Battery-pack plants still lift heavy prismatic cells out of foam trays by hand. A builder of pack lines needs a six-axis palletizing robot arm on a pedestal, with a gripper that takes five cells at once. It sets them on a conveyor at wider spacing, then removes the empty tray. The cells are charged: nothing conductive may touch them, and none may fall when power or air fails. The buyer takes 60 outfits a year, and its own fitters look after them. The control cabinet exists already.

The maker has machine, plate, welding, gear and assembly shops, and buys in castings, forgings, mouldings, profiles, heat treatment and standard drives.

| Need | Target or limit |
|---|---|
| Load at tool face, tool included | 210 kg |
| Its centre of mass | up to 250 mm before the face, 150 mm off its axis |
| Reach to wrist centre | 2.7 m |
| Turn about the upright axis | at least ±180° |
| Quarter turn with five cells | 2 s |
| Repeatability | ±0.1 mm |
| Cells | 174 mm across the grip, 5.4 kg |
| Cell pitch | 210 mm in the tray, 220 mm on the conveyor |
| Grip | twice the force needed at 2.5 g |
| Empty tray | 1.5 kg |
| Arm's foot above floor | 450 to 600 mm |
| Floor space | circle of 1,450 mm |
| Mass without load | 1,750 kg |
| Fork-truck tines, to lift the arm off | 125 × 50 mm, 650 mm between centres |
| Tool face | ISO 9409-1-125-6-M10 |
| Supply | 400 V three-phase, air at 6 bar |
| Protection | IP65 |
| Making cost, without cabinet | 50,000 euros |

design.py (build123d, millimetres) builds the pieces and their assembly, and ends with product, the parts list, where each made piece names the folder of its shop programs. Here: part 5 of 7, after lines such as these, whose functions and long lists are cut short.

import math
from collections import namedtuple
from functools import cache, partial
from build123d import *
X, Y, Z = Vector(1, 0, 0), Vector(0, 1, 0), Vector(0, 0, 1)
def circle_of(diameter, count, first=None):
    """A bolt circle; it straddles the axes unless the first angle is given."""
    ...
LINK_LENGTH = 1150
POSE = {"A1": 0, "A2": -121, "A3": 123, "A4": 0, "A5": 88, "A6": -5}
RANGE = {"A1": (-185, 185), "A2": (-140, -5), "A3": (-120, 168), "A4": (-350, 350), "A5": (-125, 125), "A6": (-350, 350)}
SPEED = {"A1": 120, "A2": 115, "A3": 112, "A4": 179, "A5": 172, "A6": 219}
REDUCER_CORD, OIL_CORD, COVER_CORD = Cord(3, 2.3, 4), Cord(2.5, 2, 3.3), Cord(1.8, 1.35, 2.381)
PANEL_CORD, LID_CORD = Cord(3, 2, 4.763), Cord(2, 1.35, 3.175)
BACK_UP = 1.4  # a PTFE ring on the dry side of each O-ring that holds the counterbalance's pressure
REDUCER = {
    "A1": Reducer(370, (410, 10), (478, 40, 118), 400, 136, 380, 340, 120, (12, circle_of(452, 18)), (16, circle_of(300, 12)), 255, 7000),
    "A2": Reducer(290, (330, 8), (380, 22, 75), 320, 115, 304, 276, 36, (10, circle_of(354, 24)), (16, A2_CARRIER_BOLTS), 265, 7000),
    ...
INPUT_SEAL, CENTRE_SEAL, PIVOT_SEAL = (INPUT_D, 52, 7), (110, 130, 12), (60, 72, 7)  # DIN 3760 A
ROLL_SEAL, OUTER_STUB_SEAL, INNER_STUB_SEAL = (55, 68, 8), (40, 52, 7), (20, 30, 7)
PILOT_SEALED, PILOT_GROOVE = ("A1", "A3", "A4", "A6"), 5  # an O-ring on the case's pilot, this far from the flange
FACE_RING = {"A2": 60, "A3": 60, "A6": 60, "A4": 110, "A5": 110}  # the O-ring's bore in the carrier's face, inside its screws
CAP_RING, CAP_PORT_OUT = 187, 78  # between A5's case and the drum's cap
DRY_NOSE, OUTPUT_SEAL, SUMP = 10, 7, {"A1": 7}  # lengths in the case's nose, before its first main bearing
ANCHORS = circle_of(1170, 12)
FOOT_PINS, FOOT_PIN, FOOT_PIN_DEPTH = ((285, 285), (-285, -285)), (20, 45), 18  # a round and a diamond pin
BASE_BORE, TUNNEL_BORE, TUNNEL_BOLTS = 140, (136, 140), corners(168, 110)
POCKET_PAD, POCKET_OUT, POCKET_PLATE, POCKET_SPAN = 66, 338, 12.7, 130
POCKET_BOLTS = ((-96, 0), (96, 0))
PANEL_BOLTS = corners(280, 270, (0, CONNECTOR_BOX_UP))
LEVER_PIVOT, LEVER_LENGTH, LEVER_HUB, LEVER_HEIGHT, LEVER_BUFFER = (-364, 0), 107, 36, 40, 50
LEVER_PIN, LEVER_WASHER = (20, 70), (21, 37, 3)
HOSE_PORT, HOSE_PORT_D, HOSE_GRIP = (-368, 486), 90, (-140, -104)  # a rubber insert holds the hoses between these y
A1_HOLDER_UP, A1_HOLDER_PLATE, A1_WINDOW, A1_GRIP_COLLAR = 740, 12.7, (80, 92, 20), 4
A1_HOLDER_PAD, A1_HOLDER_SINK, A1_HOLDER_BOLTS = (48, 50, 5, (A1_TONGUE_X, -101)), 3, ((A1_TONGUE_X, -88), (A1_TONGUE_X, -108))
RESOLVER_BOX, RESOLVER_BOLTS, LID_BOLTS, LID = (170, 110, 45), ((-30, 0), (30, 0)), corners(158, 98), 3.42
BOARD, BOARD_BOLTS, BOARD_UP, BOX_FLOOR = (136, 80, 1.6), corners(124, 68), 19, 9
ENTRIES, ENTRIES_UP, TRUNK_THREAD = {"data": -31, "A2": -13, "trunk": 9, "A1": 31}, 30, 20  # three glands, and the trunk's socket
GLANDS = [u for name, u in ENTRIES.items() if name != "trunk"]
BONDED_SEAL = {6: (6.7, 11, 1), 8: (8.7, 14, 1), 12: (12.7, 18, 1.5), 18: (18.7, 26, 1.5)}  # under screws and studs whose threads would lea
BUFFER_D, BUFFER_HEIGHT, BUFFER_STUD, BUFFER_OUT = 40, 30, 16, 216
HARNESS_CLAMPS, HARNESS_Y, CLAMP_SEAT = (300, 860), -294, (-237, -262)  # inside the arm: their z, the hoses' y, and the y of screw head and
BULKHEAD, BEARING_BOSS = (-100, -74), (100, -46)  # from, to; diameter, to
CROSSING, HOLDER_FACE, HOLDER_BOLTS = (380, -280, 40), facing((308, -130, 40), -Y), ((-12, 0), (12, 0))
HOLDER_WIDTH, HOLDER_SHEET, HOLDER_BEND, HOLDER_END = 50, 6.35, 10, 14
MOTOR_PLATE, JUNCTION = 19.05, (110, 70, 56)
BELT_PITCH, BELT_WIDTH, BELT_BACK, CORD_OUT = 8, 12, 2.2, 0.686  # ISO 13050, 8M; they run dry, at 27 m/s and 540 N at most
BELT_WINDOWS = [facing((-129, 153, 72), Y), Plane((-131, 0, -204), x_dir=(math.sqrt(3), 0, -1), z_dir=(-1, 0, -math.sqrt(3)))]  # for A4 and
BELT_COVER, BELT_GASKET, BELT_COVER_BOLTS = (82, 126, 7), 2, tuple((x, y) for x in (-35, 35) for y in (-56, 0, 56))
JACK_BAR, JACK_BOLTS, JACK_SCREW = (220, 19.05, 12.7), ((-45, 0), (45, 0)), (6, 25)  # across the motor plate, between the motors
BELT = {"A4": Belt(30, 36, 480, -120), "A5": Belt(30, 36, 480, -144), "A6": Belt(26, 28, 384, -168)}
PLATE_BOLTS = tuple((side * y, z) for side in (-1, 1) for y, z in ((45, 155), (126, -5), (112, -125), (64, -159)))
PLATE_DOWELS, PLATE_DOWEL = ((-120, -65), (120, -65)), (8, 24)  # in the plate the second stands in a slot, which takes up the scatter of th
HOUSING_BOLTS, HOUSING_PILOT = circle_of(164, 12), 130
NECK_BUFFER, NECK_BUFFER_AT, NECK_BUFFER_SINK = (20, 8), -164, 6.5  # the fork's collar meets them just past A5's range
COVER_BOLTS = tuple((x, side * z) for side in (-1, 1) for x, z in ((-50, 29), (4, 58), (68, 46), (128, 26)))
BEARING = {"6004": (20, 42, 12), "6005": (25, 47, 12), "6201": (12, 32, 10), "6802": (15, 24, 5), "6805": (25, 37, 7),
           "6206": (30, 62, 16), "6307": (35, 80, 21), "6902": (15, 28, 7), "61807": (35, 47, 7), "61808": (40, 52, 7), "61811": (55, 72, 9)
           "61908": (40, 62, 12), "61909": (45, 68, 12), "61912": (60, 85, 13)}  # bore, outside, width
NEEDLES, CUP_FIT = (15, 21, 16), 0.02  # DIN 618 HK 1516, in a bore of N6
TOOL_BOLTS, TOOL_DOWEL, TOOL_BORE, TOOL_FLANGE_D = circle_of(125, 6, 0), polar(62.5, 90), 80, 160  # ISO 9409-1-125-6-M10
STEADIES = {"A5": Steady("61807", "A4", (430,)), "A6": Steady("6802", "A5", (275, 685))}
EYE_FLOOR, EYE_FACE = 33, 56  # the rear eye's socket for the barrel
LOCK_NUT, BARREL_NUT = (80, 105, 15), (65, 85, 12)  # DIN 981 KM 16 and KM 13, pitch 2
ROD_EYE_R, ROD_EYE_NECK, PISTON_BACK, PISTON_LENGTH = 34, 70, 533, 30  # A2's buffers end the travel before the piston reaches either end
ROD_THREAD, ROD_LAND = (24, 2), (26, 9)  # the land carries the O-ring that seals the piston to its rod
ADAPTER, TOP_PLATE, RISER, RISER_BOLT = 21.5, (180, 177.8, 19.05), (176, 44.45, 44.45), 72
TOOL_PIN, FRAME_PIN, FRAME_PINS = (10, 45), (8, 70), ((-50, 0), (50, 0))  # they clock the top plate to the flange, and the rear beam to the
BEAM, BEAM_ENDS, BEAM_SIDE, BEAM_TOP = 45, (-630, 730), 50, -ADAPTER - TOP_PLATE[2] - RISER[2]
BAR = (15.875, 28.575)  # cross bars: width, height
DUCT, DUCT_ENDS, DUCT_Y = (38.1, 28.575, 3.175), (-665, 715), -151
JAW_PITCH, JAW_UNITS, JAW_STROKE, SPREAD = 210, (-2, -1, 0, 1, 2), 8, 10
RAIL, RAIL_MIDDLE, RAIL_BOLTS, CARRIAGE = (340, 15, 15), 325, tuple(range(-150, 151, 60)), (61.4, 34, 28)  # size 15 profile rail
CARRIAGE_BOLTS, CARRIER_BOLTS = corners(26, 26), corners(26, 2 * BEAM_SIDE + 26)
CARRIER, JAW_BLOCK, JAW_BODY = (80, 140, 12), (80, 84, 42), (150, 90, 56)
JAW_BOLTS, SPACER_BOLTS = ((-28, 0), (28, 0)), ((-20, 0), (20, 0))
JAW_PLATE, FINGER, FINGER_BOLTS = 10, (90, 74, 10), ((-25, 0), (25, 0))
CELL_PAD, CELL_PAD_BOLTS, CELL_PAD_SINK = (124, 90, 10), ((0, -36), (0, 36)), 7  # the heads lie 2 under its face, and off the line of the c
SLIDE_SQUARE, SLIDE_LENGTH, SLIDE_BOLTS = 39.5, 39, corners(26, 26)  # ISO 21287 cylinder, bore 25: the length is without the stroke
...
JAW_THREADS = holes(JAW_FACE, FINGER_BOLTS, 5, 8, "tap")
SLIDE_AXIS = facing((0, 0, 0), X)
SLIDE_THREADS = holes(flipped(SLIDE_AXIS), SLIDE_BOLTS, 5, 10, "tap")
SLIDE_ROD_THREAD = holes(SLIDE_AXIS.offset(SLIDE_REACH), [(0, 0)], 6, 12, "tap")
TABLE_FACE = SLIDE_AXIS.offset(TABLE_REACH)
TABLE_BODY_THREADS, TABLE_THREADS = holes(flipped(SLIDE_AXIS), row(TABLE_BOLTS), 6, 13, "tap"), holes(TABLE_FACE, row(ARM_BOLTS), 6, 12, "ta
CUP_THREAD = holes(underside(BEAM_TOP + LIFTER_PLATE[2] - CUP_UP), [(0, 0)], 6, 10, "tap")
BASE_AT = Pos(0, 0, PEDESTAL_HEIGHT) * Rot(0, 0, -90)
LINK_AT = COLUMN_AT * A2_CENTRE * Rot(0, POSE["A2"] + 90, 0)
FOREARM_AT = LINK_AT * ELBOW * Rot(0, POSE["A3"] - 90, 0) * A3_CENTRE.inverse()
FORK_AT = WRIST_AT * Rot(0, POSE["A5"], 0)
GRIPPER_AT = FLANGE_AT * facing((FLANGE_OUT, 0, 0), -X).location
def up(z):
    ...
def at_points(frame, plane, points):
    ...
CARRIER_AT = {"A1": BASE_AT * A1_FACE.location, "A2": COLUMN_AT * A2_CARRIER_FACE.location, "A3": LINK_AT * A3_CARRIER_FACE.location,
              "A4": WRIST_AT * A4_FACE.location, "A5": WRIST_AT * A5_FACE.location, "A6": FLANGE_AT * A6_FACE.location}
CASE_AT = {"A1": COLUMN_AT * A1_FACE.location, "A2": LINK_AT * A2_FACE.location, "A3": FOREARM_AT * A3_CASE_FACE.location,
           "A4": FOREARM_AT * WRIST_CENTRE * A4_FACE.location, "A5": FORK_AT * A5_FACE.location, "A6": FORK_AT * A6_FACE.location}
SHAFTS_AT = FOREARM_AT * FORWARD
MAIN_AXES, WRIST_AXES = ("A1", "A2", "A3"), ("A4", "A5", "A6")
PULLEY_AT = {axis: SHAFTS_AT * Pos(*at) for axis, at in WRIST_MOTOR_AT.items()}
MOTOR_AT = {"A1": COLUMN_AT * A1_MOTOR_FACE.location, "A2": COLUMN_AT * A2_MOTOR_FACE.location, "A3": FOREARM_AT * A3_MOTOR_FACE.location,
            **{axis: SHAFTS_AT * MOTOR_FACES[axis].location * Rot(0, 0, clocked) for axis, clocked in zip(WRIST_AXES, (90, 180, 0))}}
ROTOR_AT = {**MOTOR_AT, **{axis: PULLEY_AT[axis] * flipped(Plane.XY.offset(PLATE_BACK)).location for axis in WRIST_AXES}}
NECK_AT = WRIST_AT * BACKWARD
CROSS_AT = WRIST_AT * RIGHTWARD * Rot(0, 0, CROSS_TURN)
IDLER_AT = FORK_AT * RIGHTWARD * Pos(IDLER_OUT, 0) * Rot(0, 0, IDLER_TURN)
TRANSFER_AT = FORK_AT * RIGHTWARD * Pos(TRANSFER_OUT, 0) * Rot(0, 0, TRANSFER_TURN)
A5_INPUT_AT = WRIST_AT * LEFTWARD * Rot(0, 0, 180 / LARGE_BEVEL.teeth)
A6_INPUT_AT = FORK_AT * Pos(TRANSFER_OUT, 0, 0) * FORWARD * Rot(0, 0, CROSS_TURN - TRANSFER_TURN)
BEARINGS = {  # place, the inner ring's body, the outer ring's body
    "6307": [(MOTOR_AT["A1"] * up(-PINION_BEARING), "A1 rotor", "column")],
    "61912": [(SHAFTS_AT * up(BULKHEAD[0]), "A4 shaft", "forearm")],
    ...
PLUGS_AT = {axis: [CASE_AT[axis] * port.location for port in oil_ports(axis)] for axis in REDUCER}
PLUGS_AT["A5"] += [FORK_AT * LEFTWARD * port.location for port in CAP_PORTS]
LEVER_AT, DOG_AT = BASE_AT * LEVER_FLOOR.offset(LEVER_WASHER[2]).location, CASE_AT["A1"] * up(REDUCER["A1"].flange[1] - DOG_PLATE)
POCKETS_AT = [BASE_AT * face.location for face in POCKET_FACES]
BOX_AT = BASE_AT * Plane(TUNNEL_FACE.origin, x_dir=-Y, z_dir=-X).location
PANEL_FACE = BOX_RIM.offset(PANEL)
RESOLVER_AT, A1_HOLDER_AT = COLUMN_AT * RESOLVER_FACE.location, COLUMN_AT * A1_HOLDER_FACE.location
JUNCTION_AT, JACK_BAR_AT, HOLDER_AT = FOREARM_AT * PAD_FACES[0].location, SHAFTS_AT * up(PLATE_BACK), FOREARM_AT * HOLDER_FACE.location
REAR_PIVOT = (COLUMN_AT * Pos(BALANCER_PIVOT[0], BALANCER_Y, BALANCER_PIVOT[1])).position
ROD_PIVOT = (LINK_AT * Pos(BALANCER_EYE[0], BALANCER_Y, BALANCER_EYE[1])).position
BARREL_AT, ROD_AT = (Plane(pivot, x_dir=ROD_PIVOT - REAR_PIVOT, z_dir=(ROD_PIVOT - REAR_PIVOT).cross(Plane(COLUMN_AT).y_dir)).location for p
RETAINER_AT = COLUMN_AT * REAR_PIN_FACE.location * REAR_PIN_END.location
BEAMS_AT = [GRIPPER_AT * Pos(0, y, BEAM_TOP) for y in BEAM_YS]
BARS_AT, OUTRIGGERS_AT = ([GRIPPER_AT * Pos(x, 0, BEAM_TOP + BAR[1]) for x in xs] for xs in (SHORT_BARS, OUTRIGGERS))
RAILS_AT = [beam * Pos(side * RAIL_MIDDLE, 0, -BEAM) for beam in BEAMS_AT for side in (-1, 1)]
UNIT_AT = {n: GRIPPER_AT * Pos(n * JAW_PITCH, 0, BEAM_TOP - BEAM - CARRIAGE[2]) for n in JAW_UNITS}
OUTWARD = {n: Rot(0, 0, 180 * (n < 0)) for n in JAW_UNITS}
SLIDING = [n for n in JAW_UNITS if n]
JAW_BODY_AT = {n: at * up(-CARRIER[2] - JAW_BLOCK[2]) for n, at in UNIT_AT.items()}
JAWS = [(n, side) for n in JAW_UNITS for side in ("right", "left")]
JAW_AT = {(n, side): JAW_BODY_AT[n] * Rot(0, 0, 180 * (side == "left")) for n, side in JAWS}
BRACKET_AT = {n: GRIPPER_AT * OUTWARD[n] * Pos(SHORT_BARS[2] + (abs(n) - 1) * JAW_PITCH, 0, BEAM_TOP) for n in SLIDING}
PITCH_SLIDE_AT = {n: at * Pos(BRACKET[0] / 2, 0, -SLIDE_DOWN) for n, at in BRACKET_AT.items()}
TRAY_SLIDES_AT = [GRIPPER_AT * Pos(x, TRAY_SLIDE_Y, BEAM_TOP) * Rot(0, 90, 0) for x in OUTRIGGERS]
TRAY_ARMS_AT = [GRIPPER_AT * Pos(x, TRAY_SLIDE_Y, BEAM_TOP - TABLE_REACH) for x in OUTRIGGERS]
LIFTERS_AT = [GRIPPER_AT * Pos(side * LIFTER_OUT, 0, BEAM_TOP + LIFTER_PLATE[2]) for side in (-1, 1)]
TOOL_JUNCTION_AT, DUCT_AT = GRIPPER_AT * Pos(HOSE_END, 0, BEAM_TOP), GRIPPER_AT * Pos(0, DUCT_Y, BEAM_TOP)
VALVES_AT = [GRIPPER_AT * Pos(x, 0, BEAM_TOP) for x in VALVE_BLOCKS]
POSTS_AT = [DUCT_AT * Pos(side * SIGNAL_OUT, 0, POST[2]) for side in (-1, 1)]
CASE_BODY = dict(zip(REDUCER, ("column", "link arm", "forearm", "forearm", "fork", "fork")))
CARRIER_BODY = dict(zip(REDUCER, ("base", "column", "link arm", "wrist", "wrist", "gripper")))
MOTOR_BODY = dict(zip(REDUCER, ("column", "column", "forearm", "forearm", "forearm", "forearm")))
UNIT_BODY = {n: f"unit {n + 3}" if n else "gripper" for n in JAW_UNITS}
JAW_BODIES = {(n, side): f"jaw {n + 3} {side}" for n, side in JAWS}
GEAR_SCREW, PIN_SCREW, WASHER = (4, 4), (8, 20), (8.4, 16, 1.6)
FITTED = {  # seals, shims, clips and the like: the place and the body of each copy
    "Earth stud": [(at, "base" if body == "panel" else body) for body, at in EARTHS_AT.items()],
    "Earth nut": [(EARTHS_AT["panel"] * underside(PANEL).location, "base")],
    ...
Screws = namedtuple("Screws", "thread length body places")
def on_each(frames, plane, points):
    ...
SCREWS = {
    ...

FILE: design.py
    **{f"{axis} input": Screws(8, length, f"{axis} rotor", [ROTOR_AT[axis] * input_screw_seat(axis).offset(BONDED_SEAL[8][2]).location]) for axis, (_, length) in INPUT_SHAFT.items()},
    **{f"{axis} pulley": Screws(8, 25, f"{axis} rotor", [PULLEY_AT[axis] * up(SHAFT_END + HUB_WEB)]) for axis in WRIST_AXES},
    "motor plate": Screws(8, 35, "forearm", at_points(FOREARM_AT, REAR_FACE.offset(MOTOR_PLATE), PLATE_BOLTS)),
    "jack bar": Screws(6, 25, "forearm", at_points(JACK_BAR_AT, underside(JACK_BAR[2]), JACK_BOLTS)),
    **{f"belt cover {k}": Screws(4, 12, "forearm", at_points(FOREARM_AT, face.offset(BELT_GASKET + LID), BELT_COVER_BOLTS)) for k, face in enumerate(BELT_WINDOWS, 1)},
    "harness holder": Screws(8, 20, "forearm", at_points(HOLDER_AT, TOP.offset(HOLDER_SHEET), HOLDER_BOLTS)),
    "crossing clamp": Screws(8, 16, "forearm", [FOREARM_AT * flipped(CROSSING_FOOT.offset(-HOLDER_SHEET)).location]),
    "wrist housing": Screws(10, 40, "forearm", at_points(FOREARM_AT, FRONT_FACE.offset(HOUSING_WEB), HOUSING_BOLTS)),
    "cover": Screws(6, 20, "fork", at_points(FORK_AT, COVER_FACE.offset(COVER_SEAT), COVER_BOLTS)),
    "pockets": Screws(16, 35, "base", on_each(POCKETS_AT, TOP.offset(POCKET_PLATE), POCKET_BOLTS)),
    "connector box": Screws(8, 20, "base", at_points(BOX_AT, TOP.offset(BOX_BACK), TUNNEL_BOLTS)),
    "panel": Screws(6, 16, "base", at_points(BOX_AT, PANEL_FACE, PANEL_BOLTS)),
    "power socket": Screws(4, 10, "base", at_points(BOX_AT * Pos(*POWER_SOCKET_AT), PANEL_FACE.offset(5), POWER_SOCKET_BOLTS)),
    "resolver box": Screws(6, 20, "column", at_points(RESOLVER_AT, TOP.offset(BOX_FLOOR + BONDED_SEAL[6][2]), RESOLVER_BOLTS)),
    "resolver board": Screws(3, 6, "column", at_points(RESOLVER_AT, TOP.offset(BOARD_UP + BOARD[2]), BOARD_BOLTS)),
    "resolver lid": Screws(4, 12, "column", at_points(RESOLVER_AT, TOP.offset(RESOLVER_BOX[2] + LID), LID_BOLTS)),
    "junction": Screws(8, 25, "forearm", at_points(JUNCTION_AT, TOP.offset(10), PAD_BOLTS)),
    "A1 harness holder": Screws(8, 25, "column", at_points(A1_HOLDER_AT, TOP.offset(A1_HOLDER_PLATE), A1_HOLDER_BOLTS)),
    "retainer": Screws(10, 20, "column", [RETAINER_AT * up(PIN_RETAINER.outside[0][1])]),
    "top plate": Screws(10, 45, "gripper", at_points(GRIPPER_AT, underside(ADAPTER + TOP_PLATE[2] - FLANGE_SINK), TOOL_BOLTS)),
    "beams": Screws(8, 110, "gripper", on_each(BEAMS_AT, underside(BEAM + WASHER[2]), row((-RISER_BOLT, RISER_BOLT)))),
    "bars": Screws(6, 40, "gripper", on_each(BARS_AT + OUTRIGGERS_AT, TOP, ACROSS_BEAMS)),
    "duct": Screws(6, 16, "gripper", at_points(DUCT_AT, underside(DUCT[2]), DUCT_BOLTS)),
    "rails": Screws(4, 20, "gripper", on_each(RAILS_AT, underside(RAIL[2] - RAIL_SINK), row(RAIL_BOLTS))),
    "brackets": Screws(5, 40, "gripper", on_each(BRACKET_AT.values(), TOP.offset(BAR[1]), BRACKET_BOLTS)),
    **{f"cylinder {n}": Screws(5, 25, "gripper", at_points(at, BRACKET_BACK, SLIDE_BOLTS)) for n, at in BRACKET_AT.items()},
    "tables": Screws(6, 40, "gripper", on_each(OUTRIGGERS_AT, TOP, TABLE_SCREWS)),
    "lifter plates": Screws(6, 25, "gripper", on_each(LIFTERS_AT, TOP, ACROSS_BEAMS)),
    "valves": Screws(6, 35, "gripper", on_each(VALVES_AT, TOP.offset(VALVE_BLOCK[2]), VALVE_BOLTS)),
    "tool junction": Screws(6, 20, "gripper", at_points(TOOL_JUNCTION_AT, TOP.offset(10), ACROSS_BEAMS)),
    "signal blocks": Screws(5, 35, "gripper", on_each(POSTS_AT, POST_FACE.offset(SIGNAL_BLOCK[2]), SIGNAL_BOLTS)),
    "carrier 0": Screws(6, 50, "gripper", on_each([UNIT_AT[0] * Pos(0, y) for y in BEAM_YS], underside(CARRIER[2]), SPACER_BOLTS)),
    **{f"carrier {n}": Screws(4, 12, UNIT_BODY[n], at_points(UNIT_AT[n], underside(CARRIER[2] - CARRIER_SINK), CARRIER_BOLTS)) for n in SLIDING},
    **{f"lug {n}": Screws(5, 70, UNIT_BODY[n], at_points(UNIT_AT[n] * OUTWARD[n] * Pos(LUG_X, 0), TOP.offset(LUG[2]), LUG_BOLTS)) for n in SLIDING},
    **{f"pitch rod {n}": Screws(6, 20, UNIT_BODY[n], [PITCH_SLIDE_AT[n] * SLIDE_AXIS.offset(SLIDE_REACH + LUG[0]).location]) for n in SLIDING},
    **{f"jaw body {n}": Screws(6, 65, UNIT_BODY[n], at_points(UNIT_AT[n], TOP, JAW_BOLTS)) for n in JAW_UNITS},
    **{f"cell pad {n}": Screws(5, 10, UNIT_BODY[n], at_points(at, underside(JAW_BODY[2] + CELL_PAD[2] - CELL_PAD_SINK), CELL_PAD_BOLTS)) for n, at in JAW_BODY_AT.items()},
    **{body: Screws(5, 12, body, at_points(JAW_AT[jaw], JAW_FACE.offset(FINGER[2] - FINGER_SINK), FINGER_BOLTS)) for jaw, body in JAW_BODIES.items()},
    **{f"tray arm {k}": Screws(6, 70, f"tray jaw {k}", at_points(at, underside(TRAY_ARM[2]), ARM_SCREWS)) for k, at in enumerate(TRAY_ARMS_AT, 1)},
    **{f"tray jaw {k}": Screws(5, 12, f"tray jaw {k}", at_points(at, TRAY_ARM_FACE.offset(TRAY_JAW[2] - FINGER_SINK), TRAY_BOLTS)) for k, at in enumerate(TRAY_ARMS_AT, 1)}}


def copies(piece, places):
    return [place * piece for place in places]


def fitted(name):
    return [place for place, _ in FITTED[name]]


def screws(thread, length):
    return copies(make_screw(thread, length), [place for group in SCREWS.values() if group[:2] == (thread, length) for place in group.places])


def in_carrier(axis, places):
    return [CARRIER_AT[axis] * place for place in places]


def crank_places(axis):
    return in_carrier(axis, [Pos(*p) for p in circle_of(reducer_inside(axis)[2], 3, 0)])


def main_bearing_places(axis):
    return [CASE_AT[axis] * up(z) for z in (main_bearing_at(axis), reducer_inside(axis)[1] - main_bearing_width(axis))]


def pilot_ring(axis):
    return math.floor(pilot_groove(axis)[0])


def make_output_seal(axis):
    return make_lip_seal(REDUCER[axis].hub, REDUCER[axis].ring, OUTPUT_SEAL)


def in_motors(axes, *heights):
    return [MOTOR_AT[axis] * up(z) for axis in axes for z in heights]


def bearing_places(size):
    return [place for place, *_ in BEARINGS[size]]


# ---------------------------------------------------------------- names, materials and bought units
def named(piece, *numbers):
    return [f"{piece}-{n}" for n in numbers or (1,)]


def first(count, piece):
    return named(piece, *range(1, count + 1))


def ones(*pieces):
    return [f"{piece}-1" for piece in pieces]


def screw_names(key):
    size, keys = SCREWS[key][:2], list(SCREWS)
    before = sum(len(SCREWS[k].places) for k in keys[:keys.index(key)] if SCREWS[k][:2] == size)
    return [f"Screw M{size[0]}x{size[1]}-{before + n + 1}" for n in range(len(SCREWS[key].places))]


def point(frame, *at):
    return [round(v, 3) for v in (frame * Pos(*(at or (0, 0, 0)))).position]


def heading(frame, way=Z):
    return [round(v, 6) for v in (frame * Pos(Vector(way).normalized())).position - frame.position]


def folder(name):
    return name.lower().replace(" ", "_")


def tapped(drillings):
    return [{"male": False, "d": h.d, "pitch": h.pitch, "from": list(h.at), "to": list(h.at + h.along * h.depth)} for h in drillings if h.kind == "tap"]


def thread(male, d, pitch, start, end, along=Z):
    return [{"male": male, "d": d, "pitch": pitch, "from": [c * start + 0.0 for c in along], "to": [c * end + 0.0 for c in along]}]


def bought(name, material, finish, grams=None, threads=None):
    return {key: value for key, value in {"bought": name, "material": material, "finish": finish, "grams": grams, "threads": threads}.items() if value}


ORANGE, BLACK, PALE, GREY, GREEN = "#e2551c paint", "#17181a paint", "#d3d6d6 paint", "#a9acab paint", "#7f8f55 plastic"
DARK, SILVER, STEEL = "#333a44 paint", "aluminium", "bright steel"
MADE = {  # (material, finish): pieces
    ("mild steel S235", PALE): ["Floor flange", "Pedestal shell", "Pedestal top"],
    ("mild steel S235", GREY): ["Pocket foot", "Pocket frame", "Pocket roof"],
    ("mild steel S235", BLACK): ["Connector panel", "Stop lid"],
    ("ductile iron", BLACK): ["Base"],
    ("ductile iron", ORANGE): ["Column", "Link arm", "Wrist body", "Fork"],
    ("aluminium A356", ORANGE): ["Forearm", "Wrist cover"],
    ("aluminium A356", BLACK): ["Connector box"],
    ("aluminium 6061-T6", ORANGE): ["Motor plate", "Wrist housing", "Drum cap"],
    ("aluminium 5052-H32", DARK): ["Resolver lid"],
    ("aluminium 6063-T6", DARK): ["Beam", "Cable duct"],
    ("aluminium 6061-T6", DARK): ["Resolver box", "Riser", "Centre spacer", "Carrier plate", "Signal post"],
    ("aluminium 6061-T6", SILVER): ["Neck sleeve", "Gripper adapter", "Top plate", "Cross bar", "Outrigger", "Pitch lug", "Cylinder bracket", "Jaw block", "Tray arm", "Lifter plate"],
    ("alloy steel 42CrMo4", STEEL): [*[f"{axis} {kind}" for axis in WRIST_AXES for kind in ("motor pulley", "shaft pulley", "drive shaft")], "Outer stub shaft", "Inner stub shaft",
                                     "Cross shaft", "Idler gear", "Idler pin", "Trunnion", "Cross spacer", "Rear pin"],
    ("cast iron", STEEL): ["Piston"],
    ("alloy steel 42CrMo4", "zinc steel"): ["Tool flange", "Pin retainer"],
    ("alloy steel 42CrMo4", ORANGE): ["Rod pin"],
    ("alloy steel 42CrMo4", "chrome"): ["Piston rod"],
    ("structural steel S355", BLACK): ["Rear eye", "Barrel", "Cylinder head", "Manifold", "Rod eye", "Stop lever"],
    ("structural steel S355", ORANGE): ["Stop dog"],
    ("phenolic laminate", GREEN): ["Finger", "Cell pad", "Tray jaw"],
    ("rubber NBR", "#7f8f55 rubber"): ["Finger pad"],
    ("FR4", "#1f6b3a plastic"): ["Resolver board"],
    ("aluminium 5052-H32", ORANGE): ["Belt cover"],
    ("rubber NBR", "black rubber"): ["Belt cover gasket"],
    ("mild steel S235", "zinc steel"): ["Jack bar", "Harness holder", "A1 harness holder"]}
CUT_THREADS = {
    "Barrel": thread(True, *BARREL_THREAD) + thread(True, *EYE_THREAD), "Rear eye": thread(False, *EYE_THREAD[:2], EYE_RELIEF[2], EYE_FACE, X),
    "Cylinder head": thread(False, *BARREL_THREAD) + thread(True, *NUT_THREAD), "Rod eye": tapped(ROD_EYE_HOLES),
    "Piston": thread(False, *ROD_THREAD, -PISTON_BACK, LAND_START - 2),
    "Piston rod": thread(True, *ROD_THREAD, PISTON_ROD.start, LAND_START - 2) + thread(True, *ROD_THREAD, 4 - ROD_EYE_NECK, PISTON_ROD.outside[-1][1])}


def reducer_pieces(axis):
    unit = REDUCER[axis]
    name = f"cycloidal reducer {unit.flange[0]}, {unit.ratio} to 1, {unit.newton_metres} N m, with main bearings and mastering notch"
    inside = ["cycloid disc", "crankshaft", "main bearing", "input shaft"] + ["centre gear"] * (axis == "A1")
    return {f"{axis} reducer case": bought(name, "alloy steel", ORANGE, threads=tapped(case_port_holes(axis))),
            f"{axis} reducer carrier": bought(name, "alloy steel", ORANGE, threads=tapped(carrier_threads(axis))),
            **{f"{axis} {side} seal": bought(name, "rubber FKM", "black rubber") for side in ["output"] + ["input"] * (axis == "A4")},
            **{f"{axis} {part}": bought(name, "bearing steel", STEEL) for part in inside}}


def motor_pieces(size, name, grams):
    parts = (("housing", "aluminium", BLACK), ("stator", "copper", "copper"), ("rotor", "steel", STEEL), ("bearing", "bearing steel", STEEL), ("brake", "steel", "blackened steel"), ("resolver", "steel", "brass"))
    return {f"{size} motor {part}": bought(name, material, finish, g, tapped(ROTOR_THREAD) * (part == "rotor")) for (part, material, finish), g in zip(parts, grams)}


def bearing_name(size):
    seals = "" if size in ("6206", "61908", "61812") else "-2RZ"  # those in the wrist's oil are open
    play = "/C3" * (size in NESTED)
    return f"BEARING {size}" if BEARING[size][0] <= 25 and not play else "deep groove ball bearing {}{}{}, {} x {} x {}".format(size, seals, play, *BEARING[size])


def o_ring(inside, cord):
    return bought(f"ORING {inside:g}x{cord.d:g}", "rubber NBR", "black rubber")

def shaft_seal(sizes):
    return bought("rotary shaft seal {} x {} x {}, type A, fkm".format(*sizes), "rubber FKM", "black rubber")


def springy(name):
    return {**bought(name, "spring steel", "blackened steel"), "flexible": True}


AIR_GRIPPER = f"wide parallel gripper, an air cylinder with two {JAW_PISTON[0]} pistons a jaw, jaws geared together, {JAW_STROKE} stroke, 6 bar, with closing springs, 220 N a jaw at half stroke, and 24 V jaw sensor"
GUIDE, SLIDE_TABLE = "profile rail 15, 340 long, with two carriages", f"air slide table, twin cylinder {TABLE_PISTON[0]} x {TABLE_STROKE} with ball guide and 24 V position sensor"
OIL_RINGS = {f"{name} O-ring": groove[0] - 0.5 for name, groove in (  # their bores
    ("Barrel", BARREL_GROOVE), ("Manifold", SEAT_GROOVES[0]), ("Step", SEAT_GROOVES[1]), ("Piston", LAND_GROOVE), ("Sleeve", SLEEVE_GROOVE), ("Trunnion", TRUNNION_GROOVE))}
LIFTER_NAME = f"air cylinder 25 x {LIFTER_STROKE}, nose M22x1.5, with 24 V position sensor"
BOUGHT = {
    **{name: entry for axis in REDUCER for name, entry in reducer_pieces(axis).items()},
    **motor_pieces("Main", "AC servo motor 400 V, 30 N m to 2000 rpm, 6.5 kW from there to 5500, with 24 V brake and resolver", (5600, 9100, 7400, 200, 2400, 400)),
    **motor_pieces("Wrist", "AC servo motor 400 V, 9 N m to 3000 rpm, 2.8 kW from there to 7000, with 24 V brake and resolver", (3200, 3700, 2700, 200, 1100, 300)),
    **{f"Bearing {size} {side} ring": bought(bearing_name(size), "bearing steel", STEEL) for size in BEARINGS for side in ("inner", "outer")},
    **{f"Screw M{s.thread}x{s.length}": {"bought": f"ISO4762 M{s.thread}x{s.length}"} for s in SCREWS.values()},
    "Floor anchor": bought("bonded anchor M20 with washer and nut", "steel", "zinc steel"),
    **{name: {"bought": "ISO2338 {}x{}".format(*size)} for name, size in (("Foot pin", FOOT_PIN), ("Lever pin", LEVER_PIN), ("Plate dowel", PLATE_DOWEL), ("Tool dowel", TOOL_PIN), ("Frame dowel", FRAME_PIN))},
    "Diamond pin": bought("diamond locating pin {} x {}, hardened".format(*FOOT_PIN), "steel", STEEL),
    "Foot washer": {"bought": "ISO7089 M24"}, "Foot bolt": {"bought": "ISO4017 M24x60"}, "Lever washer": {"bought": "ISO7089 M20"},
    **{f"{size} belt": bought(f"toothed belt {BELT[axis].length}-8MGT-{BELT_WIDTH}, glass cord", "rubber", "black rubber") for size, axis in (("Long", "A4"), ("Short", "A6"))},
    "Trunk socket": bought("keyed panel socket, 32 poles, 60 V 1.5 A, M20x1.5, with seal", "brass", "zinc steel", 40, thread(True, TRUNK_THREAD, 1.5, 0, -7)),
    "Cable transit": bought("slit rubber cable transit {} x {}, six holes, IP65".format(*TUNNEL_BORE), "rubber NBR", "black rubber"),
    "Harness clamp": bought("split clamp with rubber liners for two hoses of 36 to 38 and cables of 12 and 6, M8", "PA6", "black plastic", threads=tapped(CLAMP_THREAD)),
    "Motor socket": bought("heavy-duty connector 24 B, bulkhead housing, 690 V 70 A", "aluminium", GREY, 420),
    "Round socket": bought("hybrid panel connector M25, 60 V 8 A, with a way for air", "brass", "zinc steel", 90, thread(True, ROUND_SOCKET_D, 1.5, 0, -10)),
    "Socket nut": bought("lock nut M25x1.5", "brass", "zinc steel", threads=thread(False, ROUND_SOCKET_D, 1.5, 0, 5)),
    "Earth stud": bought("earth stud M6", "brass", "brass", threads=thread(True, 6, 1, 0, -12)),
    "Core plug": bought("soft hole plug 64", "TPE", "#c9481a plastic"),
    "Input seal": shaft_seal(INPUT_SEAL), "Centre seal": shaft_seal(CENTRE_SEAL), "Pivot seal": shaft_seal(PIVOT_SEAL),
    "Outer stub seal": shaft_seal(OUTER_STUB_SEAL), "Inner stub seal": shaft_seal(INNER_STUB_SEAL),
    **{f"{axis} case O-ring": o_ring(pilot_ring(axis), REDUCER_CORD) for axis in PILOT_SEALED},
    "Small face O-ring": o_ring(FACE_RING["A2"], REDUCER_CORD), "Large face O-ring": o_ring(FACE_RING["A4"], REDUCER_CORD), "Cap O-ring": o_ring(CAP_RING, REDUCER_CORD),
    **{name: o_ring(OIL_RINGS[name], OIL_CORD) for name in ("Sleeve O-ring", "Trunnion O-ring")},
    **{f"{name} O-ring": bought(f"O-ring {OIL_RINGS[name + ' O-ring']:g} x {OIL_CORD.d}, nitrile, 90 Shore A", "rubber NBR", "black rubber") for name in PRESSURE_GROOVES},
    **{f"{name} back-up ring": {**bought(f"scarf-cut back-up ring {bottom} x {mouth} x {BACK_UP}, PTFE", "PTFE", "white plastic"), "flexible": True}
       for name, ((bottom, _, _, mouth), _) in PRESSURE_GROOVES.items()},
    "Cover seal": bought(f"endless sealing cord {COVER_CORD.d}, nitrile", "rubber NBR", "black rubber"),
    **{name: bought(f"endless sealing cord {cord.d}, closed-cell EPDM foam", "foam", "black rubber") for name, cord in (("Panel seal", PANEL_CORD), ("Lid seal", LID_CORD))},
    **{f"Bonded seal M{d}": bought("bonded seal M{}, {} x {} x {}, nitrile, 400 bar".format(d, *sizes), "steel", "zinc steel") for d, sizes in BONDED_SEAL.items()},
    "Grommet": {**bought("rubber grommet for a 12 mm hole, 12 x 8, 3 mm panel", "rubber", "black rubber", 1.03), "flexible": True},
    "Hose grip": bought(f"slit rubber cable insert {HOSE_PORT_D}, three holes", "rubber NBR", "black rubber"),
    "A1 harness grip": bought("slit rubber cable insert {} x {} with collar, six holes".format(*A1_WINDOW), "rubber NBR", "black rubber"),
    "Earth nut": {"bought": "ISO4032 M6"}, "Beam washer": {"bought": "ISO7089 M8"},
    **{name: {"bought": "ISO4026 M{}x{}".format(*size)} for name, size in (("Gear set screw", GEAR_SCREW), ("Pin set screw", PIN_SCREW), ("Jack screw", JACK_SCREW))},
    "Large shim": bought("shim ring 30 x 36 x 1, steel", "steel", STEEL), "Small shim": bought("shim ring 12 x 18 x 1, steel, DIN 988", "steel", STEEL),
    "Small circlip": springy("shaft circlip DIN 471 12 x 1"), "Bore circlip": springy("bore circlip DIN 472 32 x 1.2"), "Circlip": springy("shaft circlip DIN 471 40 x 1.75"),
    "Large circlip": springy("shaft circlip DIN 471 30 x 1.5"), "Wave washer": springy("wave spring washer 46.6 x 39.2 x 0.8, 160 N"),
    "Neck wave washer": springy("wave spring washer for bearing 6206, 61.6 x 52.3 x 0.7, 120 N"),
    "Stub circlip": springy("shaft circlip DIN 471 15 x 1"), "Snap ring": springy("bore snap ring SB 28 x 1.2, a circlip without lugs"),
    "Needle bearing": bought("drawn cup needle bearing HK 1516, {} x {} x {}".format(*NEEDLES), "bearing steel", STEEL, 15),
    **{f"{axis} steady jacket": bought(f"rubber damping ring for a {steady.bearing}", "rubber NBR", "black rubber") for axis, steady in STEADIES.items()},
    "Large bevel gear": bought("Zerol mitre gear, module 2, 30 teeth, bore 30 with keyway and tapped hub, case-hardened and ground", "alloy steel", STEEL, threads=tapped(HUB_THREAD)),
    "Small bevel gear": bought("Zerol mitre gear, module 2, 18 teeth, bore 12 with keyway, case-hardened and ground", "alloy steel", STEEL),
    "Key": bought("parallel key DIN6885 A 4 x 4 x 16, steel C45", "steel C45", STEEL),
    "Buffer": bought("polyurethane stop buffer 40 x 30, 95 Shore A, steel stud M8", "TPU", "black rubber", threads=thread(True, 8, 1.25, 0, -BUFFER_STUD)),
    "Neck buffer": bought("polyurethane stop pad {} x {}, 95 Shore A".format(*NECK_BUFFER), "TPU", "black rubber"),
    "Gauge cartridge": bought("mastering cartridge M8 with sprung pin and cap", "steel", "zinc steel", threads=thread(True, 8, 1.25, 0, -4.5)),
    "Oil plug": bought("screw plug M12x1.5 with captive seal", "steel", "zinc steel", threads=thread(True, 12, 1.5, 0, -9)),
    "Breather": bought("breather plug M12x1.5 with dipstick, seal and splash-proof valve, 0.2 bar", "brass", "brass", threads=thread(True, 12, 1.5, 0, -9)),
    "Bursting disc": bought("bursting disc plug M12x1.5 with captive seal, 315 bar within 5%", "stainless steel", STEEL, threads=thread(True, 12, 1.5, 0, -9)),
    "Standoff": bought("hexagon standoff M3 x 10, male and female", "brass", "brass", threads=tapped(STANDOFF_THREAD) + thread(True, 3, 0.5, 0, -5)),
    "Cable gland": bought("cable gland M12x1.5, 4 to 7", "brass", "zinc steel", threads=thread(True, 12, 1.5, 0, -7)),
    "Harness junction": bought("harness junction with ten keyed sockets, 690 V 70 A", "PA6", "black plastic", 600),
    "Tool junction": bought("hose end with junction, 24 V 4 A and air", "PA6", "black plastic", 180),
    "Hose clamp": bought("hose holder 42, stud M8", "PA6", "black plastic", threads=thread(True, 8, 1.25, 0, -15)),
    "Accumulator": bought("hydraulic diaphragm accumulator 0.75 l, 330 bar, nitrogen, M18x1.5", "steel", BLACK, 4200, thread(True, 18, 1.5, 0, -12)),
    "Pressure gauge": bought("pressure gauge 63, 0 to 400 bar, M12x1.5 at the back", "stainless steel", "chrome", 210, thread(True, 12, 1.5, 0, -11)),
    "Filling coupling": bought("test and filling coupling M12x1.5 with captive seal, check valve and cap, 630 bar", "steel", "zinc steel", threads=thread(True, 12, 1.5, 0, -9)),
    "Vent filter": bought("sintered vent filter M8", "bronze", "bronze", threads=thread(True, 8, 1.25, 0, -8)),
    "Lock nut": bought("slotted lock nut DIN 981 KM 16, M80x2", "steel", BLACK, threads=thread(False, *NUT_THREAD[:2], 0, LOCK_NUT[2])),
    "Barrel nut": bought("slotted lock nut DIN 981 KM 13, M65x2", "steel", BLACK, threads=thread(False, *EYE_THREAD[:2], 0, BARREL_NUT[2])),
    "Rod seal": bought("hydraulic rod seal 31.75 x 38.1, 400 bar", "rubber NBR", "black rubber"),
    "Rod wiper": bought("rod wiper 31.75 x 38.1", "rubber NBR", "black rubber"),
    "Guide ring": {**bought("slit guide ring 9.5 x 1.55, PTFE with bronze", "PTFE", "bronze"), "flexible": True},
    "Piston seal": bought("hydraulic piston seal 50.8 x 44.45, 400 bar", "rubber NBR", "black rubber"),
    "Eye bush": bought("plain bush 40 E7 x 48 r6 x 38, bronze with graphite", "bronze", "bronze"),
    "Rail": bought(GUIDE, "bearing steel", STEEL), "Carriage": bought(GUIDE, "bearing steel", STEEL, 180, tapped(CARRIAGE_THREADS)),
    "Air gripper body": bought(AIR_GRIPPER, "aluminium", "#dcdde2 paint", 1100, tapped(JAW_BODY_THREADS)),
    "Air gripper jaw": bought(AIR_GRIPPER, "aluminium", SILVER, 220, tapped(JAW_THREADS)),
    "Jaw switch": bought(AIR_GRIPPER, "PA6", "#d9dadc plastic"),
    "Jaw spring": bought(AIR_GRIPPER, "spring steel", "blackened steel", 15),
    **{f"{size} cylinder{part}": bought(f"compact air cylinder {SLIDE_PISTON[0]} x {stroke}, inside thread M6, with 24 V position sensor", material, SILVER, threads=tapped(threads))
       for size, stroke in (("Short", f"{SPREAD}, rod {SPREAD} longer"), ("Long", 2 * SPREAD)) for part, material, threads in (("", "aluminium", SLIDE_THREADS), (" rod", "steel", SLIDE_ROD_THREAD))},
    "Slide table body": bought(SLIDE_TABLE, "aluminium", SILVER, threads=tapped(TABLE_BODY_THREADS)),
    "Slide table": bought(SLIDE_TABLE, "aluminium", SILVER, threads=tapped(TABLE_THREADS)),
    "Lifter cylinder": bought(LIFTER_NAME, "aluminium", SILVER, 620, thread(True, *LIFTER_THREAD, 0, -LIFTER_PLATE[2])),
    "Lifter rod": bought(LIFTER_NAME, "steel", "chrome", 360, tapped(CUP_THREAD)),
    "Suction cup": bought("bellows suction cup 30 on a holder with side port, M6 male", "rubber NBR", "black rubber", 14, thread(True, 6, 1, 0, 8)),
    "Valve block": bought("valve terminal, seven bistable 5/2 valves with check valves, one ejector with vacuum switch and eight inputs, 24 V 8 W", "aluminium", "#9a9890 paint", 1900),
    "Signal block": bought("input block, ten M12 ports, 24 V 2 W", "PA6", "#d9dadc plastic", 190)}


def motor_names(axis, *parts):
    size, n = ("Main", int(axis[1])) if axis in MAIN_AXES else ("Wrist", int(axis[1]) - 3)
    return [name for part in parts or ("housing", "stator", "bearing", "brake", "resolver", "rotor") for name in named(f"{size} motor {part}", *((2 * n - 1, 2 * n) if part == "bearing" else (n,)))]


def case_names(axis):
    return [*ones(f"{axis} reducer case", f"{axis} output seal"), *first(2, f"{axis} main bearing")]


def carrier_names(axis):
    return [f"{axis} reducer carrier-1", *first(2, f"{axis} cycloid disc"), *first(3, f"{axis} crankshaft")] + ["A1 centre gear-1"] * (axis == "A1")


def reducer_names(axis):
    return [*case_names(axis), *carrier_names(axis)] + [f"{axis} input shaft-1"] * (axis in WRIST_AXES) + first(2, "A4 input seal") * (axis == "A4")


def bearing(size, n=1):
    return [f"Bearing {size} inner ring-{n}", f"Bearing {size} outer ring-{n}"]


PITCH_CYLINDER = {-1: ("Short", 1), 1: ("Short", 2), -2: ("Long", 1), 2: ("Long", 2)}


def cylinder(size, n):
    return [f"{size} cylinder-{n}", f"{size} cylinder rod-{n}"]


def list_bodies():
    bodies = {
        "base": [],
        "column": [*ones("Column", "Resolver box", "Resolver lid", "Resolver board", "Rear pin", "Pin retainer", "Stop dog", "Trunk socket"), *first(4, "Standoff"), *first(len(GLANDS), "Cable gland")],
        "stop lever": ones("Stop lever"),
        "link arm": ones("Link arm", "Core plug", "Rod pin", "Circlip"),
        "forearm": [*ones("Forearm", "Motor plate", "Wrist housing", "Harness junction", "Jack bar", "Harness holder"), *first(2, "Hose clamp")],
        "wrist": ones("Wrist body", "Neck sleeve", "Trunnion"),
        "fork": ones("Fork", "Wrist cover", "Drum cap", "Idler pin"),
        "gripper": [*ones("Tool flange", "Gripper adapter", "Tool dowel", "Top plate", "Cable duct", "Tool junction"), *[n for p in ("Cross bar", "Rail", "Cylinder bracket") for n in first(4, p)],
                    *[n for p in ("Riser", "Beam", "Outrigger", "Centre spacer", "Short cylinder", "Long cylinder", "Slide table body", "Lifter plate", "Lifter cylinder",
                                  "Valve block", "Signal post", "Signal block") for n in first(2, p)]],
        "balancer": [*ones("Rear eye", "Barrel", "Cylinder head", "Manifold", "Pressure gauge", "Rod seal", "Eye bush"), *first(2, "Accumulator")],
        "balancer rod": [*ones("Piston", "Piston seal", "Piston rod", "Rod eye"), "Eye bush-2"],
        **{f"{axis} rotor": [*motor_names(axis, "rotor"), f"{axis} input shaft-1" if axis in MAIN_AXES else f"{axis} motor pulley-1"] for axis in REDUCER},
        "A4 shaft": ones("A4 shaft pulley", "A4 drive shaft", "A4 input shaft"),
        "A5 shaft": ones("A5 shaft pulley", "A5 drive shaft", "Outer stub shaft", "Large bevel gear", "Key"),
        "A6 shaft": [*ones("A6 shaft pulley", "A6 drive shaft", "Inner stub shaft", "Small bevel gear"), "Key-3"],
        "A5 input": ["A5 input shaft-1", "Large bevel gear-2", "Key-2"],
        "cross shaft": ["Cross shaft-1", "Cross spacer-1", "Small bevel gear-2", "Key-4"],
        "idler": ["Idler gear-1"],
        "transfer shaft": ["Cross shaft-2", "Cross spacer-2", "Small bevel gear-3", "Key-5"],
        "A6 input": ["A6 input shaft-1", "Small bevel gear-4", "Key-6"],
        **{UNIT_BODY[n]: [f"Pitch lug-{k}", *named("Carriage", 2 * k - 1, 2 * k), cylinder(*PITCH_CYLINDER[n])[1]] for k, n in enumerate(SLIDING, 1)},
        **{body: [f"Air gripper jaw-{k}", f"Finger-{k}"] for k, body in enumerate(JAW_BODIES.values(), 1)},
        **{f"tray jaw {k}": [f"Tray arm-{k}", f"Tray jaw-{k}", f"Slide table-{k}"] for k in (1, 2)},
        **{f"lifter {k}": [f"Lifter rod-{k}", f"Suction cup-{k}"] for k in (1, 2)}}
    for axis in REDUCER:
        bodies[CASE_BODY[axis]] += case_names(axis)
        bodies[CARRIER_BODY[axis]] += carrier_names(axis)
        bodies[MOTOR_BODY[axis]] += motor_names(axis)[:-1]
    for k, n in enumerate(JAW_UNITS, 1):
        bodies[UNIT_BODY[n]] += [f"Carrier plate-{k}", f"Jaw block-{k}", f"Air gripper body-{k}", f"Cell pad-{k}"]
    for name, places in FITTED.items():
        for n, (_, body) in enumerate(places, 1):
            bodies[body].append(f"{name}-{n}")
    for size, places in BEARINGS.items():
        for n, (_, *sides) in enumerate(places, 1):
            for body, name in zip(sides, bearing(size, n)):
                bodies[body].append(name)
    for key, group in SCREWS.items():
        bodies[group.body] += screw_names(key)
    return bodies


def list_joins():
    welds = [*[(f"Pedestal shell-{k}", plate) for k in (1, 2) for plate in ones("Floor flange", "Pedestal top")], first(2, "Pedestal shell"),
             *[(f"Pocket frame-{k}", f"Pocket {plate}-{(k + 1) // 2}") for k in (1, 2, 3, 4) for plate in ("foot", "roof")]]
    journals = {  # the shaft that each inner ring is pressed on
        "61912": ones("A4 shaft pulley"), "61811": ones("A4 shaft pulley"), "61909": ones("A5 shaft pulley"), "61808": ones("A5 shaft pulley"),
        "6805": ones("A6 shaft pulley"), "6005": ones("A6 shaft pulley"), "6206": ones("Outer stub shaft"), "61908": ones("Outer stub shaft"),
        "6902": ones("Inner stub shaft"), "61812": ones("Trunnion"), "6004": named("Cross shaft", 1, 1, 2, 2), "6307": ones("A1 input shaft")}
    steadies = [(bearing(steady.bearing, n), f"{axis} drive shaft-1", f"{axis} steady jacket-{n}", f"{steady.tube} drive shaft-1")
                for axis, steady in STEADIES.items() for n in range(1, len(steady.places) + 1)]
    pressed = [*[(bearing(size, n)[0], shaft) for size, shafts in journals.items() for n, shaft in enumerate(shafts, 1)],
               (bearing("6201")[1], "Idler gear-1"), *[(bearing("6201", n + 1)[0], f"Cross shaft-{n}") for n in (1, 2)],
               *[(bearing(size)[1], f"{axis} shaft pulley-1") for size, axis in NESTED.items()],
               *[(jacket, mate) for rings, _, jacket, tube in steadies for mate in (rings[1], tube)],
               *[ones(piece, "Outer stub shaft") for piece in ("Needle bearing", "Inner stub seal")], ones("Outer stub seal", "Neck sleeve"),
               *zip(first(2, "Eye bush"), ones("Rear eye", "Rod eye")), *zip(first(3, "Input seal"), ones("Column", "Column", "Forearm")),
               *[ones(pin, "Pedestal top") for pin in ("Foot pin", "Diamond pin")], ones("Tool dowel", "Tool flange"), ones("Idler pin", "Fork"), ones("Pivot seal", "Fork"),
               *[(copy, host) for piece, host in (("Plate dowel", "Forearm-1"), ("Frame dowel", "Riser-2")) for copy in first(2, piece)],
               *[ones(piece, "Base") for piece in ("Lever pin", "Cable transit")],
               *[ones(piece, "Column") for piece in ("Rear pin", "Centre seal", "Hose grip")], ones("A1 harness grip", "A1 harness holder"), ones("Core plug", "Link arm")]
    snapped = [ones("Circlip", "Rod pin"), ones("Bore circlip", "Idler gear"), ones("Large circlip", "A5 input shaft"), ones("Guide ring", "Cylinder head"),
               ones("Stub circlip", "Inner stub shaft"), ones("Snap ring", "Outer stub shaft"), *[(grommet, "Cable duct-1") for grommet in first(len(DUCT_PORTS), "Grommet")],
               *zip(first(5, "Small circlip"), ("Inner stub shaft-1", "Cross shaft-1", "Cross shaft-2", "A6 input shaft-1", "Idler pin-1"))]
    glued = [*[(rings[0], shaft) for rings, shaft, *_ in steadies], *[(buffer, "Wrist body-1") for buffer in first(2, "Neck buffer")],
             *zip(first(len(JAWS), "Finger pad"), first(len(JAWS), "Finger"))]
    return [[*pair, how] for how, pairs in (("weld", welds), ("press", pressed), ("snap", snapped), ("glue", glued)) for pair in pairs]


# ---------------------------------------------------------------- joints, gearing and drives
def hinge(name, on, moves, frame, way=Z):
    joint = {"name": name, "type": "hinge", "on": on, "moves": moves, "at": point(frame), "axis": heading(frame, way)}
    return {**joint, "range": [end - POSE[name] for end in RANGE[name]]} if name in RANGE else joint


def slide(name, on, frame, way, travel):
    return {"name": name, "type": "slide", "on": on, "moves": name, "at": point(frame), "axis": heading(frame, way), "range": list(travel)}


def list_joints():
    drawn = (ROD_PIVOT - REAR_PIVOT).length
    pitch = lambda n: slide(UNIT_BODY[n], "gripper", UNIT_AT[n] * OUTWARD[n], X, (0, abs(n) * SPREAD))
    return [
        hinge("A1", "base", "column", CARRIER_AT["A1"], -Z), hinge("A2", "column", "link arm", CARRIER_AT["A2"], -Z), hinge("A3", "link arm", "forearm", CARRIER_AT["A3"]),
        hinge("A4", "forearm", "wrist", CARRIER_AT["A4"], -Z), hinge("A5", "wrist", "fork", CARRIER_AT["A5"]), hinge("A6", "fork", "gripper", CARRIER_AT["A6"], -Z),
        *[hinge(f"{axis} rotor", MOTOR_BODY[axis], f"{axis} rotor", MOTOR_AT[axis], Z if axis in MAIN_AXES else -Z) for axis in REDUCER],
        hinge("A4 shaft", "forearm", "A4 shaft", SHAFTS_AT * up(BULKHEAD[0])),
        hinge("A5 shaft", "wrist", "A5 shaft", NECK_AT * up(STUB_SHOULDER), -Z),
        hinge("A6 shaft", "wrist", "A6 shaft", NECK_AT * up(STUB_SHOULDER), -Z),
        hinge("A5 input", "wrist", "A5 input", A5_INPUT_AT * up(90)), hinge("cross shaft", "wrist", "cross shaft", CROSS_AT * up(80)),
        hinge("idler", "fork", "idler", IDLER_AT * up(IDLER_BEARING)), hinge("transfer shaft", "fork", "transfer shaft", TRANSFER_AT * up(80)),
        hinge("A6 input", "fork", "A6 input", A6_INPUT_AT * up(60)),
        {**hinge("stop lever", "base", "stop lever", LEVER_AT * up(LEVER_HEIGHT / 2)), "range": [-LEVER_SWING, LEVER_SWING]},
        {**hinge("balancer", "column", "balancer", BARREL_AT, Y), "range": [-24, 7]},
        slide("balancer rod", "balancer", BARREL_AT * Pos(ROD_GROOVE[1], 0, 0), X, (EYE_FLOOR + PISTON_BACK - drawn, CYLINDER_HEAD.inside[2][1] - PISTON_FRONT - drawn)),
        *[pitch(n) for n in (-2, 2)], *[{**pitch(n), "after": {UNIT_BODY[2 * n]: 2 * SPREAD}} for n in (-1, 1)],
        *[slide(body, UNIT_BODY[jaw[0]], JAW_AT[jaw] * JAW_FACE.location, -Z, (0, JAW_STROKE)) for jaw, body in JAW_BODIES.items()],
        *[slide(f"tray jaw {k}", "gripper", at * TABLE_FACE.location, Z, (0, TABLE_STROKE)) for k, at in enumerate(TRAY_SLIDES_AT, 1)],
        *[slide(f"lifter {k}", "gripper", at, -Z, (0, LIFTER_STROKE)) for k, at in enumerate(LIFTERS_AT, 1)]]


BELT_NAME = {"A4": "Long belt-1", "A5": "Long belt-2", "A6": "Short belt-1"}


def list_couples():
    reduced = lambda axis, follows, mate, way: {"follows": follows, "drive": axis, "ratio": way * REDUCER[axis].ratio, "between": ones(f"{axis} input shaft", f"{axis} {mate}"), "unit": True}
    geared = lambda follows, drive, ratio, *between: {"follows": follows, "drive": drive, "ratio": ratio, "between": list(between)}
    return [
        reduced("A1", "A1 rotor", "centre gear", 1), reduced("A2", "A2 rotor", "reducer case", -1), reduced("A3", "A3 rotor", "reducer carrier", -1),
        reduced("A4", "A4 shaft", "reducer carrier", 1), reduced("A5", "A5 input", "reducer case", -1), reduced("A6", "A6 input", "reducer carrier", 1),
        geared("A5 shaft", "A5 input", 1, "Large bevel gear-1", "Large bevel gear-2"),
        geared("transfer shaft", "A6 input", -1, "Small bevel gear-3", "Small bevel gear-4"),
        geared("idler", "transfer shaft", -1, "Idler gear-1", "Cross shaft-2"), geared("cross shaft", "idler", -1, "Cross shaft-1", "Idler gear-1"),
        geared("A6 shaft", "cross shaft", 1, "Small bevel gear-1", "Small bevel gear-2"),
        *[{"follows": f"{axis} rotor", "drive": f"{axis} shaft", "between": ones(f"{axis} motor pulley", f"{axis} shaft pulley"), "belt": belt} for axis, belt in BELT_NAME.items()]]


# Rated torque is what an axis gives for good, up to 40% of its top speed; near top speed it draws on the motor's overload, for the second that a move lasts.
MOTOR_TORQUE, EFFICIENCY, OVERLOAD, AIR = {"Main": 30, "Wrist": 9}, 0.85, 2.3, 0.6  # N m; peak over rated; MPa


def list_drives():
    drives = []
    for axis, unit in REDUCER.items():
        belt = BELT[axis].shaft / BELT[axis].motor if axis in BELT else 1
        rated = min(unit.newton_metres, round(MOTOR_TORQUE["Main" if axis in MAIN_AXES else "Wrist"] * EFFICIENCY * unit.ratio * belt - 50, -2))
        drives.append({"joint": axis, "by": motor_names(axis, "stator", "rotor"), "rated": rated, "peak": round(OVERLOAD * rated), "speed": SPEED[axis], "brake": True})
    drives[4]["with"], drives[5]["with"] = "A4", "A5"  # A6's motor turns with A4 too; the couples give each axis alone, without these shares

    def by_air(joint, by, piston, count=1):
        """The weaker way, on the rod's side."""
        force = AIR * count * math.pi * (piston[0] ** 2 - piston[1] ** 2) / 4
        return {"joint": joint, "by": by, "rated": round(0.8 * force), "peak": round(force), "speed": 200}

    # Two rubber pads at 363 N, from air alone, hold 435 N: three times a cell of 5.4 kg at 2.7 g.
    # The closing springs add 220 N a finger, and alone hold 264 N. They aren't in the jaws' figures here; against them the air opens a jaw with 120 N.
    # Lowered, the tray jaws reach 43 past the fingers, and the arm pushes an empty tray square with them; the two cups then hold 64 N of its 15.
    # Rows of cells are taken from the rear, so the raised jaws hang over emptied pockets.
    return [*drives, *[by_air(UNIT_BODY[n], cylinder(*PITCH_CYLINDER[n]), SLIDE_PISTON) for n in SLIDING],
            *[by_air(body, [f"Air gripper body-{(k + 1) // 2}", f"Air gripper jaw-{k}"], JAW_PISTON, 2) for k, body in enumerate(JAW_BODIES.values(), 1)],
            *[by_air(f"tray jaw {k}", [f"Slide table body-{k}", f"Slide table-{k}"], TABLE_PISTON, 2) for k in (1, 2)],
            *[by_air(f"lifter {k}", [f"Lifter cylinder-{k}", f"Lifter rod-{k}"], LIFTER_PISTON) for k in (1, 2)]]


# ---------------------------------------------------------------- order of assembly
def put(names, frame=None, way=Z, travel=60):
    step = {"put": [names] if isinstance(names, str) else list(names)}
    return {**step, "from": heading(frame, way), "travel": travel} if frame is not None else step


def put_by(names, frame, *moves):
    return {**put(names), "path": [list((frame * Pos(*move)).position - frame.position) for move in moves]}


def tighten(*keys, clear=2):
    return [put(screw_names(key), SCREWS[key].places[0], Z, SCREWS[key].length + clear) for key in keys]


def thread_in(key, frame, lift, way_out):
    """Screws that come in from the side, one by one; way_out gives the further moves from a screw's place in the frame."""
    places = [frame.inverse() * place for place in SCREWS[key].places]
    return [put_by(name, frame, (at * up(lift)).position - at.position, *way_out(at.position)) for name, at in zip(screw_names(key), places)]


def aside(name, steps, frame, way, travel):
    """A group that is built on the bench, and then fitted."""
    return [{"group": name, "steps": steps}, put("@" + name, frame, way, travel)]


def ports(axis):
    before = sum(len(PLUGS_AT[other]) for other in REDUCER if other < axis)
    return [small("Gauge cartridge", int(axis[1]), travel=30), *[small("Oil plug", before + n + 1, travel=14) for n in range(len(PLUGS_AT[axis]))]]


def small(name, *numbers, way=Z, travel=20):
    """A step for one of the fitted things, along its own axis."""
    numbers = numbers or (1,)
    return put(named(name, *numbers), fitted(name)[numbers[0] - 1], way, travel)


def keyed_bevel(size, n, frame):
    key, lock = (n, small("Large circlip", way=-Z)) if size == "Large" else (n + 2, small("Small circlip", n, way=-Z))
    return [put(f"{size} shim-{n}", frame, -Z, 40), put_by(f"Key-{key}", frame, (3, 0, 0), (0, 0, -40)), put(f"{size} bevel gear-{n}", frame, -Z, 40), lock]


def cross_cartridge(n, frame):
    return [put(f"Cross shaft-{n}"), put(bearing("6004", 2 * n), frame, -Z, 120), put(f"Cross spacer-{n}", frame, -Z, 110), put(bearing("6004", 2 * n - 1), frame, -Z, 50),
            *keyed_bevel("Small", n + 1, frame), small("Small shim", n + 4), put(bearing("6201", n + 1), frame, Z, 20)]

def order_of_foot():
    column = [put("Column-1"), small("Centre seal", travel=40), small("Input seal", travel=40), put("Rear pin-1", BARREL_AT, -Y), small("Earth stud", 3), small("Hose grip", way=-Y, travel=60)]
    turret = [put(reducer_names("A1")), small("A1 case O-ring"), *aside("column", column, BASE_AT, Z, 90), put("Stop dog-1", BASE_AT, -Z), *tighten("A1 case", "stop dog"), *ports("A1"),
              small("Breather", travel=60), put("Base-1", BASE_AT, -Z), *tighten("A1 carrier"), small("Earth stud", 2), put("Cable transit-1", BASE_AT, -X, 30),
              *[put_by(f"Buffer-{k}", BASE_AT, face.z_dir * 18, (0, 0, 60)) for k, face in enumerate(A1_BUFFERS, 5)],
              *[put(piece, BASE_AT, Z, 56) for piece in ones("Lever pin", "Lever washer", "Stop lever", "Stop lid")], *tighten("stop lid")]
    panel = [put("Connector panel-1"), put(["Motor socket-1", "Earth stud-1", *first(2, "Round socket")], BOX_AT), put([*first(2, "Socket nut"), "Earth nut-1"], BOX_AT, -Z), *tighten("power socket")]
    pocket = lambda k: [put(f"Pocket foot-{k}"), put(named("Pocket frame", 2 * k - 1, 2 * k), BASE_AT), put(f"Pocket roof-{k}", BASE_AT)]
    return [
        put("Floor flange-1"), put("Pedestal shell-1", BASE_AT), put("Pedestal shell-2", BASE_AT, Z, 500), put("Pedestal top-1", BASE_AT),
        put(first(len(ANCHORS), "Floor anchor"), BASE_AT), put(ones("Foot pin", "Diamond pin"), BASE_AT),
        *aside("turret", turret, BASE_AT, Z, 60), put(first(8, "Foot washer"), BASE_AT, Z, 20), put(first(8, "Foot bolt"), BASE_AT, Z, 64),
        *[step for k in (1, 2) for step in aside(f"fork pocket {k}", pocket(k), BASE_AT, Y * (3 - 2 * k), 250)], *tighten("pockets"),
        put("Connector box-1", BOX_AT), *tighten("connector box"), small("Panel seal"), *aside("connector panel", panel, BOX_AT, Z, 60), *tighten("panel"),
        put("Resolver box-1", RESOLVER_AT), small("Bonded seal M6", 1, 2, travel=50), *tighten("resolver box"),
        put([*first(len(GLANDS), "Cable gland"), "Trunk socket-1"], RESOLVER_AT, X, 12), put(first(4, "Standoff"), RESOLVER_AT),
        put("Resolver board-1", RESOLVER_AT), *tighten("resolver board"), small("Lid seal"), put("Resolver lid-1", RESOLVER_AT), *tighten("resolver lid"),
        small("Buffer", 1), small("Buffer", 2)]


def order_of_arm():
    link = [put("Link arm-1"), put(reducer_names("A2"), LINK_AT, Y), *tighten("A2 case"), *ports("A2"), small("Small face O-ring", 1, way=-Z),
            put("Core plug-1", LINK_AT, -Y), *[put_by(f"Harness clamp-{k}", LINK_AT, (0, -4, 0), (0, 0, LINK_LENGTH - z), (0, -140, 0)) for k, z in enumerate(HARNESS_CLAMPS, 1)],
            *tighten("harness clamps"), small("Earth stud", 4, travel=140)]
    elbow_reducer, roll_reducer = ([put(reducer_names(axis)), small(f"{axis} case O-ring"), small(*seal, way=-Z)] for axis, *seal in (("A3", "Small face O-ring", 2), ("A4", "Large face O-ring", 1)))
    forearm = [put("Forearm-1"), put("Input seal-3", FOREARM_AT, -Y), *aside("elbow reducer", elbow_reducer, FOREARM_AT, -Y, 340), *tighten("A3 case"), *ports("A3"), small("Earth stud", 5),
               small("Buffer", 3), small("Buffer", 4)]
    pinion = aside("pinion", [put("A1 input shaft-1"), put(bearing("6307"), MOTOR_AT["A1"], -Z)], MOTOR_AT["A1"], -Z, 60)
    shaft = lambda axis: pinion if axis == "A1" else [put(f"{axis} input shaft-1", MOTOR_AT[axis], -Z)]
    motor = lambda axis: [put(motor_names(axis)), *shaft(axis), small("Bonded seal M8", int(axis[1]), travel=180), *tighten(f"{axis} input", clear=180)]
    return [
        *aside("link arm", link, LINK_AT, -Y, 160), *tighten("A2 carrier"), put("Input seal-2", MOTOR_AT["A2"], Z, 130),
        *aside("forearm", forearm, LINK_AT, Y, 80), *tighten("A3 carrier"),
        *[step for axis in MAIN_AXES for step in (*aside(f"{axis} motor", motor(axis), MOTOR_AT[axis], Z, 330), *tighten(f"{axis} motor", clear=400))],
        small("A1 harness holder", travel=60), *tighten("A1 harness holder"), small("A1 harness grip"),
        put("Wrist housing-1", SHAFTS_AT), *tighten("wrist housing"), *aside("roll reducer", roll_reducer, SHAFTS_AT, Z, 60), *tighten("A4 case"), *ports("A4")]
